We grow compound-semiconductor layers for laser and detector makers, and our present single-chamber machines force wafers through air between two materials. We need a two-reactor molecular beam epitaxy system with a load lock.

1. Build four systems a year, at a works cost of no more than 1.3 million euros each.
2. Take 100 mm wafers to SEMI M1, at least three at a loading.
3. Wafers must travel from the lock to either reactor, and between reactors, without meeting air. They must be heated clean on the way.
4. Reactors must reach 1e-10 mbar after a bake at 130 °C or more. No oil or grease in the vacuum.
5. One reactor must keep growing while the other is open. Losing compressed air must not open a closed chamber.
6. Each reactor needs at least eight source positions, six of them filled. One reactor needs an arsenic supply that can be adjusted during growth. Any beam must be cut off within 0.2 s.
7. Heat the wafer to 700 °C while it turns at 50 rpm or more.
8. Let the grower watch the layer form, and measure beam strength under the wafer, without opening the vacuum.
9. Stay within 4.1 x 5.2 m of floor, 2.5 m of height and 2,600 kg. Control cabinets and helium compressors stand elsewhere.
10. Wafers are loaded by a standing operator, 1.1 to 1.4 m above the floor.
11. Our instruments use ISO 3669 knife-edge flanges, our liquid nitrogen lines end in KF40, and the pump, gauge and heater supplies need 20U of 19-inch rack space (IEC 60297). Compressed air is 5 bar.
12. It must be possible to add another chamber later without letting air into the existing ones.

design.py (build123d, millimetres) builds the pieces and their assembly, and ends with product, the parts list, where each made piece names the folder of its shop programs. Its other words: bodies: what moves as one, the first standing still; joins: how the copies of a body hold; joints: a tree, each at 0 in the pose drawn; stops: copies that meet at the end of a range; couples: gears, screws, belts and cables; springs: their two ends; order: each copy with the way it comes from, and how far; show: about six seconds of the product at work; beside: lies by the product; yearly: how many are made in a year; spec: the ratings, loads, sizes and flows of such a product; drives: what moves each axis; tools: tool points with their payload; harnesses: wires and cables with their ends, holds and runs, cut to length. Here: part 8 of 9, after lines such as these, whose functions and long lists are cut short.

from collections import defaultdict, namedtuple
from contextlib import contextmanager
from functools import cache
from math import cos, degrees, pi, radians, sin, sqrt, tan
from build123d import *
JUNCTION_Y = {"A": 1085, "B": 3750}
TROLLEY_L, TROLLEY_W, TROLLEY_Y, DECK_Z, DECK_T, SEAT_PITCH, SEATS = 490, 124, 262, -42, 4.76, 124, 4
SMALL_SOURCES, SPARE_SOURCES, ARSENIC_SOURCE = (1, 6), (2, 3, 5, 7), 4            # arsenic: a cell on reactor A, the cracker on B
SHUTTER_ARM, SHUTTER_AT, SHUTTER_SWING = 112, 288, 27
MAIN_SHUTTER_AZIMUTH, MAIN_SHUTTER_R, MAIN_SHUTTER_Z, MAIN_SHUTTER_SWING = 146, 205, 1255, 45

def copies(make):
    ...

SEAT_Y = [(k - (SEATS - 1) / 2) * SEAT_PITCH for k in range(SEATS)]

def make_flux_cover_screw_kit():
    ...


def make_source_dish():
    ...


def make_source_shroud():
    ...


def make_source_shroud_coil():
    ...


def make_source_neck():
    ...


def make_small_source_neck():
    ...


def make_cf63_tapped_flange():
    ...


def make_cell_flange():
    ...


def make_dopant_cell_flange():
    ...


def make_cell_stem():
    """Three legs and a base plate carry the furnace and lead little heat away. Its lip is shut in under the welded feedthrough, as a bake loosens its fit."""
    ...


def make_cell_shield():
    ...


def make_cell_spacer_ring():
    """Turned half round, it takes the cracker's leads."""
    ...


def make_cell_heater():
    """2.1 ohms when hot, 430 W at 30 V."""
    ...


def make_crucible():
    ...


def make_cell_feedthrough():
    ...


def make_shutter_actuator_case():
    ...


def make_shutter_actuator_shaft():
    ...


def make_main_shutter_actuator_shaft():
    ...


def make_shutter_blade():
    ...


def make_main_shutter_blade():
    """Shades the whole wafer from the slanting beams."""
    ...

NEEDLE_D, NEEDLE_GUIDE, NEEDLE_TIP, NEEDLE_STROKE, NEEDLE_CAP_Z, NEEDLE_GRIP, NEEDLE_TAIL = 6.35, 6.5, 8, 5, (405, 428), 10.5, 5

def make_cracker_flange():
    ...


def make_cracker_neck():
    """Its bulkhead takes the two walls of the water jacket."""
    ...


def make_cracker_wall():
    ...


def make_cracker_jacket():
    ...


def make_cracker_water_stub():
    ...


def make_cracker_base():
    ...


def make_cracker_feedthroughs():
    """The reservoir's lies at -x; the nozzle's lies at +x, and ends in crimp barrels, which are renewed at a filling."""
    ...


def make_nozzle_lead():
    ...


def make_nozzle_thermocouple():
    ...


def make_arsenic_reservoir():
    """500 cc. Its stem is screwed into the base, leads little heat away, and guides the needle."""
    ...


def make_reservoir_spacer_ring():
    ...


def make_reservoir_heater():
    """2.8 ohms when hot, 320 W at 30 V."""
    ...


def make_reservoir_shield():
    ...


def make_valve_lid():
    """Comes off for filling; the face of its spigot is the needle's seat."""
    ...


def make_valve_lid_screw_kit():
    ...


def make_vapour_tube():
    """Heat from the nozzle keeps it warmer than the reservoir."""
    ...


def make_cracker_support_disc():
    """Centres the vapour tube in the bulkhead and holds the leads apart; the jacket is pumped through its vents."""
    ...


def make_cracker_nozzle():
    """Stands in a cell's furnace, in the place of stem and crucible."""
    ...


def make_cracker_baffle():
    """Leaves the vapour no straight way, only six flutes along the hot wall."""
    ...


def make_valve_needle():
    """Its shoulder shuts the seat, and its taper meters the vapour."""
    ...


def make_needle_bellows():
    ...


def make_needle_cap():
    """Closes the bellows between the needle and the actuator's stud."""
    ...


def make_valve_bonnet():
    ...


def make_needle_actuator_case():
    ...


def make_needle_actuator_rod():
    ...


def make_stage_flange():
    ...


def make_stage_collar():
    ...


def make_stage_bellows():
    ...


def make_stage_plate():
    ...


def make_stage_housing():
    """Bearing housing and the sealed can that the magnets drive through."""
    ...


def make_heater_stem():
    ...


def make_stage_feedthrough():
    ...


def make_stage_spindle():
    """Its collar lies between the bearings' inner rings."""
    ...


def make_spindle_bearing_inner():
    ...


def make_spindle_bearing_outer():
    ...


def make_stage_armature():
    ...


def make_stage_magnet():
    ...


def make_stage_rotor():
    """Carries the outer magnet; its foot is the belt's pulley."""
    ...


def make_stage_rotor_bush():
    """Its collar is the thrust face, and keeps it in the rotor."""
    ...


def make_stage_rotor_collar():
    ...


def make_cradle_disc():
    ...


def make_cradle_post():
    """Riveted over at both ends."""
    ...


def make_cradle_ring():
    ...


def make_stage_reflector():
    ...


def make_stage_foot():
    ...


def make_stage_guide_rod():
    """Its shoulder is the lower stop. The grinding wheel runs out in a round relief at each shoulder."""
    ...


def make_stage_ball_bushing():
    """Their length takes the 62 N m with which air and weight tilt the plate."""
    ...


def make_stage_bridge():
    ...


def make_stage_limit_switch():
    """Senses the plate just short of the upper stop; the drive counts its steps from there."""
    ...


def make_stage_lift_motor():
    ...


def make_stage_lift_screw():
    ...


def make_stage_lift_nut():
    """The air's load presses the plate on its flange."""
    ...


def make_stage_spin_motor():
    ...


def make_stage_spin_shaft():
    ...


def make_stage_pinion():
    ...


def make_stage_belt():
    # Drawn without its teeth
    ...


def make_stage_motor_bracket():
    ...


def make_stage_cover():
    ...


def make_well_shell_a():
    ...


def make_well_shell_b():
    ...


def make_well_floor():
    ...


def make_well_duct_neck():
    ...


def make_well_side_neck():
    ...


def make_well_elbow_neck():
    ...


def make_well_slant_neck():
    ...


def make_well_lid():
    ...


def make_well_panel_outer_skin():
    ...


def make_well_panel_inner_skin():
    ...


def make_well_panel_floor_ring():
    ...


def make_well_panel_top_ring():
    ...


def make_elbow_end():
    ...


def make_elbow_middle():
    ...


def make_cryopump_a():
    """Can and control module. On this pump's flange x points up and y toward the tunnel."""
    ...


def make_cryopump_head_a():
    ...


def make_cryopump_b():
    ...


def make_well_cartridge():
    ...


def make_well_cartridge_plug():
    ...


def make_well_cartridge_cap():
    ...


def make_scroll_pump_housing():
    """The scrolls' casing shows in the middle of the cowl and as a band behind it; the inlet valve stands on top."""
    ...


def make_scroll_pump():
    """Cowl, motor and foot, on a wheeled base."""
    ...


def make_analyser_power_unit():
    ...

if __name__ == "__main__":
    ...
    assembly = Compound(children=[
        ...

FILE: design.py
        *copies(make_flux_cover_screw_kit),  # Flux cover screw kit
        *copies(make_source_dish),  # Source dish
        *copies(make_source_shroud),  # Source shroud
        *copies(make_source_shroud_coil),  # Source shroud coil
        *copies(make_source_neck),  # Source neck
        *copies(make_small_source_neck),  # Small source neck
        *copies(make_cf63_tapped_flange),  # CF63 tapped flange
        *copies(make_cell_flange),  # Cell flange
        *copies(make_dopant_cell_flange),  # Dopant cell flange
        *copies(make_cell_stem),  # Cell stem
        *copies(make_cell_shield),  # Cell shield
        *copies(make_cell_spacer_ring),  # Cell spacer ring
        *copies(make_cell_heater),  # Cell heater
        *copies(make_crucible),  # Crucible
        *copies(make_cell_feedthrough),  # Cell feedthrough
        *copies(make_shutter_actuator_case),  # Shutter actuator case
        *copies(make_shutter_actuator_shaft),  # Shutter actuator shaft
        *copies(make_main_shutter_actuator_shaft),  # Main shutter actuator shaft
        *copies(make_shutter_blade),  # Shutter blade
        *copies(make_main_shutter_blade),  # Main shutter blade
        *copies(make_cracker_flange),  # Cracker flange
        *copies(make_cracker_neck),  # Cracker neck
        *copies(make_cracker_wall),  # Cracker wall
        *copies(make_cracker_jacket),  # Cracker jacket
        *copies(make_cracker_water_stub),  # Cracker water stub
        *copies(make_cracker_base),  # Cracker base
        *copies(make_cracker_feedthroughs),  # Cracker feedthroughs
        *copies(make_nozzle_lead),  # Nozzle lead
        *copies(make_nozzle_thermocouple),  # Nozzle thermocouple
        *copies(make_arsenic_reservoir),  # Arsenic reservoir
        *copies(make_reservoir_spacer_ring),  # Reservoir spacer ring
        *copies(make_reservoir_heater),  # Reservoir heater
        *copies(make_reservoir_shield),  # Reservoir shield
        *copies(make_valve_lid),  # Valve lid
        *copies(make_valve_lid_screw_kit),  # Valve lid screw kit
        *copies(make_vapour_tube),  # Vapour tube
        *copies(make_cracker_support_disc),  # Cracker support disc
        *copies(make_cracker_nozzle),  # Cracker nozzle
        *copies(make_cracker_baffle),  # Cracker baffle
        *copies(make_valve_needle),  # Valve needle
        *copies(make_needle_bellows),  # Needle bellows
        *copies(make_needle_cap),  # Needle cap
        *copies(make_valve_bonnet),  # Valve bonnet
        *copies(make_needle_actuator_case),  # Needle actuator case
        *copies(make_needle_actuator_rod),  # Needle actuator rod
        *copies(make_stage_flange),  # Stage flange
        *copies(make_stage_collar),  # Stage collar
        *copies(make_stage_bellows),  # Stage bellows
        *copies(make_stage_plate),  # Stage plate
        *copies(make_stage_housing),  # Stage housing
        *copies(make_heater_stem),  # Heater stem
        *copies(make_stage_feedthrough),  # Stage feedthrough
        *copies(make_stage_spindle),  # Stage spindle
        *copies(make_spindle_bearing_inner),  # Spindle bearing inner
        *copies(make_spindle_bearing_outer),  # Spindle bearing outer
        *copies(make_stage_armature),  # Stage armature
        *copies(make_stage_magnet),  # Stage magnet
        *copies(make_stage_rotor),  # Stage rotor
        *copies(make_stage_rotor_bush),  # Stage rotor bush
        *copies(make_stage_rotor_collar),  # Stage rotor collar
        *copies(make_cradle_disc),  # Cradle disc
        *copies(make_cradle_post),  # Cradle post
        *copies(make_cradle_ring),  # Cradle ring
        *copies(make_stage_reflector),  # Stage reflector
        *copies(make_stage_foot),  # Stage foot
        *copies(make_stage_guide_rod),  # Stage guide rod
        *copies(make_stage_ball_bushing),  # Stage ball bushing
        *copies(make_stage_bridge),  # Stage bridge
        *copies(make_stage_limit_switch),  # Stage limit switch
        *copies(make_stage_lift_motor),  # Stage lift motor
        *copies(make_stage_lift_screw),  # Stage lift screw
        *copies(make_stage_lift_nut),  # Stage lift nut
        *copies(make_stage_spin_motor),  # Stage spin motor
        *copies(make_stage_spin_shaft),  # Stage spin shaft
        *copies(make_stage_pinion),  # Stage pinion
        *copies(make_stage_belt),  # Stage belt
        *copies(make_stage_motor_bracket),  # Stage motor bracket
        *copies(make_stage_cover),  # Stage cover
        *copies(make_well_shell_a),  # Well shell A
        *copies(make_well_shell_b),  # Well shell B
        *copies(make_well_floor),  # Well floor
        *copies(make_well_duct_neck),  # Well duct neck
        *copies(make_well_side_neck),  # Well side neck
        *copies(make_well_elbow_neck),  # Well elbow neck
        *copies(make_well_slant_neck),  # Well slant neck
        *copies(make_well_lid),  # Well lid
        *copies(make_well_panel_outer_skin),  # Well panel outer skin
        *copies(make_well_panel_inner_skin),  # Well panel inner skin
        *copies(make_well_panel_floor_ring),  # Well panel floor ring
        *copies(make_well_panel_top_ring),  # Well panel top ring
        *copies(make_elbow_end),  # Elbow end
        *copies(make_elbow_middle),  # Elbow middle
        *copies(make_cryopump_a),  # Cryopump A
        *copies(make_cryopump_head_a),  # Cryopump head A
        *copies(make_cryopump_b),  # Cryopump B
        *copies(make_well_cartridge),  # Well cartridge
        *copies(make_well_cartridge_plug),  # Well cartridge plug
        *copies(make_well_cartridge_cap),  # Well cartridge cap
        *copies(make_scroll_pump_housing),  # Scroll pump housing
        *copies(make_scroll_pump),  # Scroll pump
        *copies(make_analyser_power_unit),  # Analyser power unit
    ])

TO_JUNCTION = JUNCTION_Y["A"] - TROLLEY_Y - SEAT_Y[-1]
GROWTH = {**{f"shutter {key}{k + 1}": SHUTTER_SWING for key in "AB" for k in (0, ARSENIC_SOURCE, 8)}, **{f"main shutter {key}": MAIN_SHUTTER_SWING for key in "AB"},
          "arsenic valve": NEEDLE_STROKE}
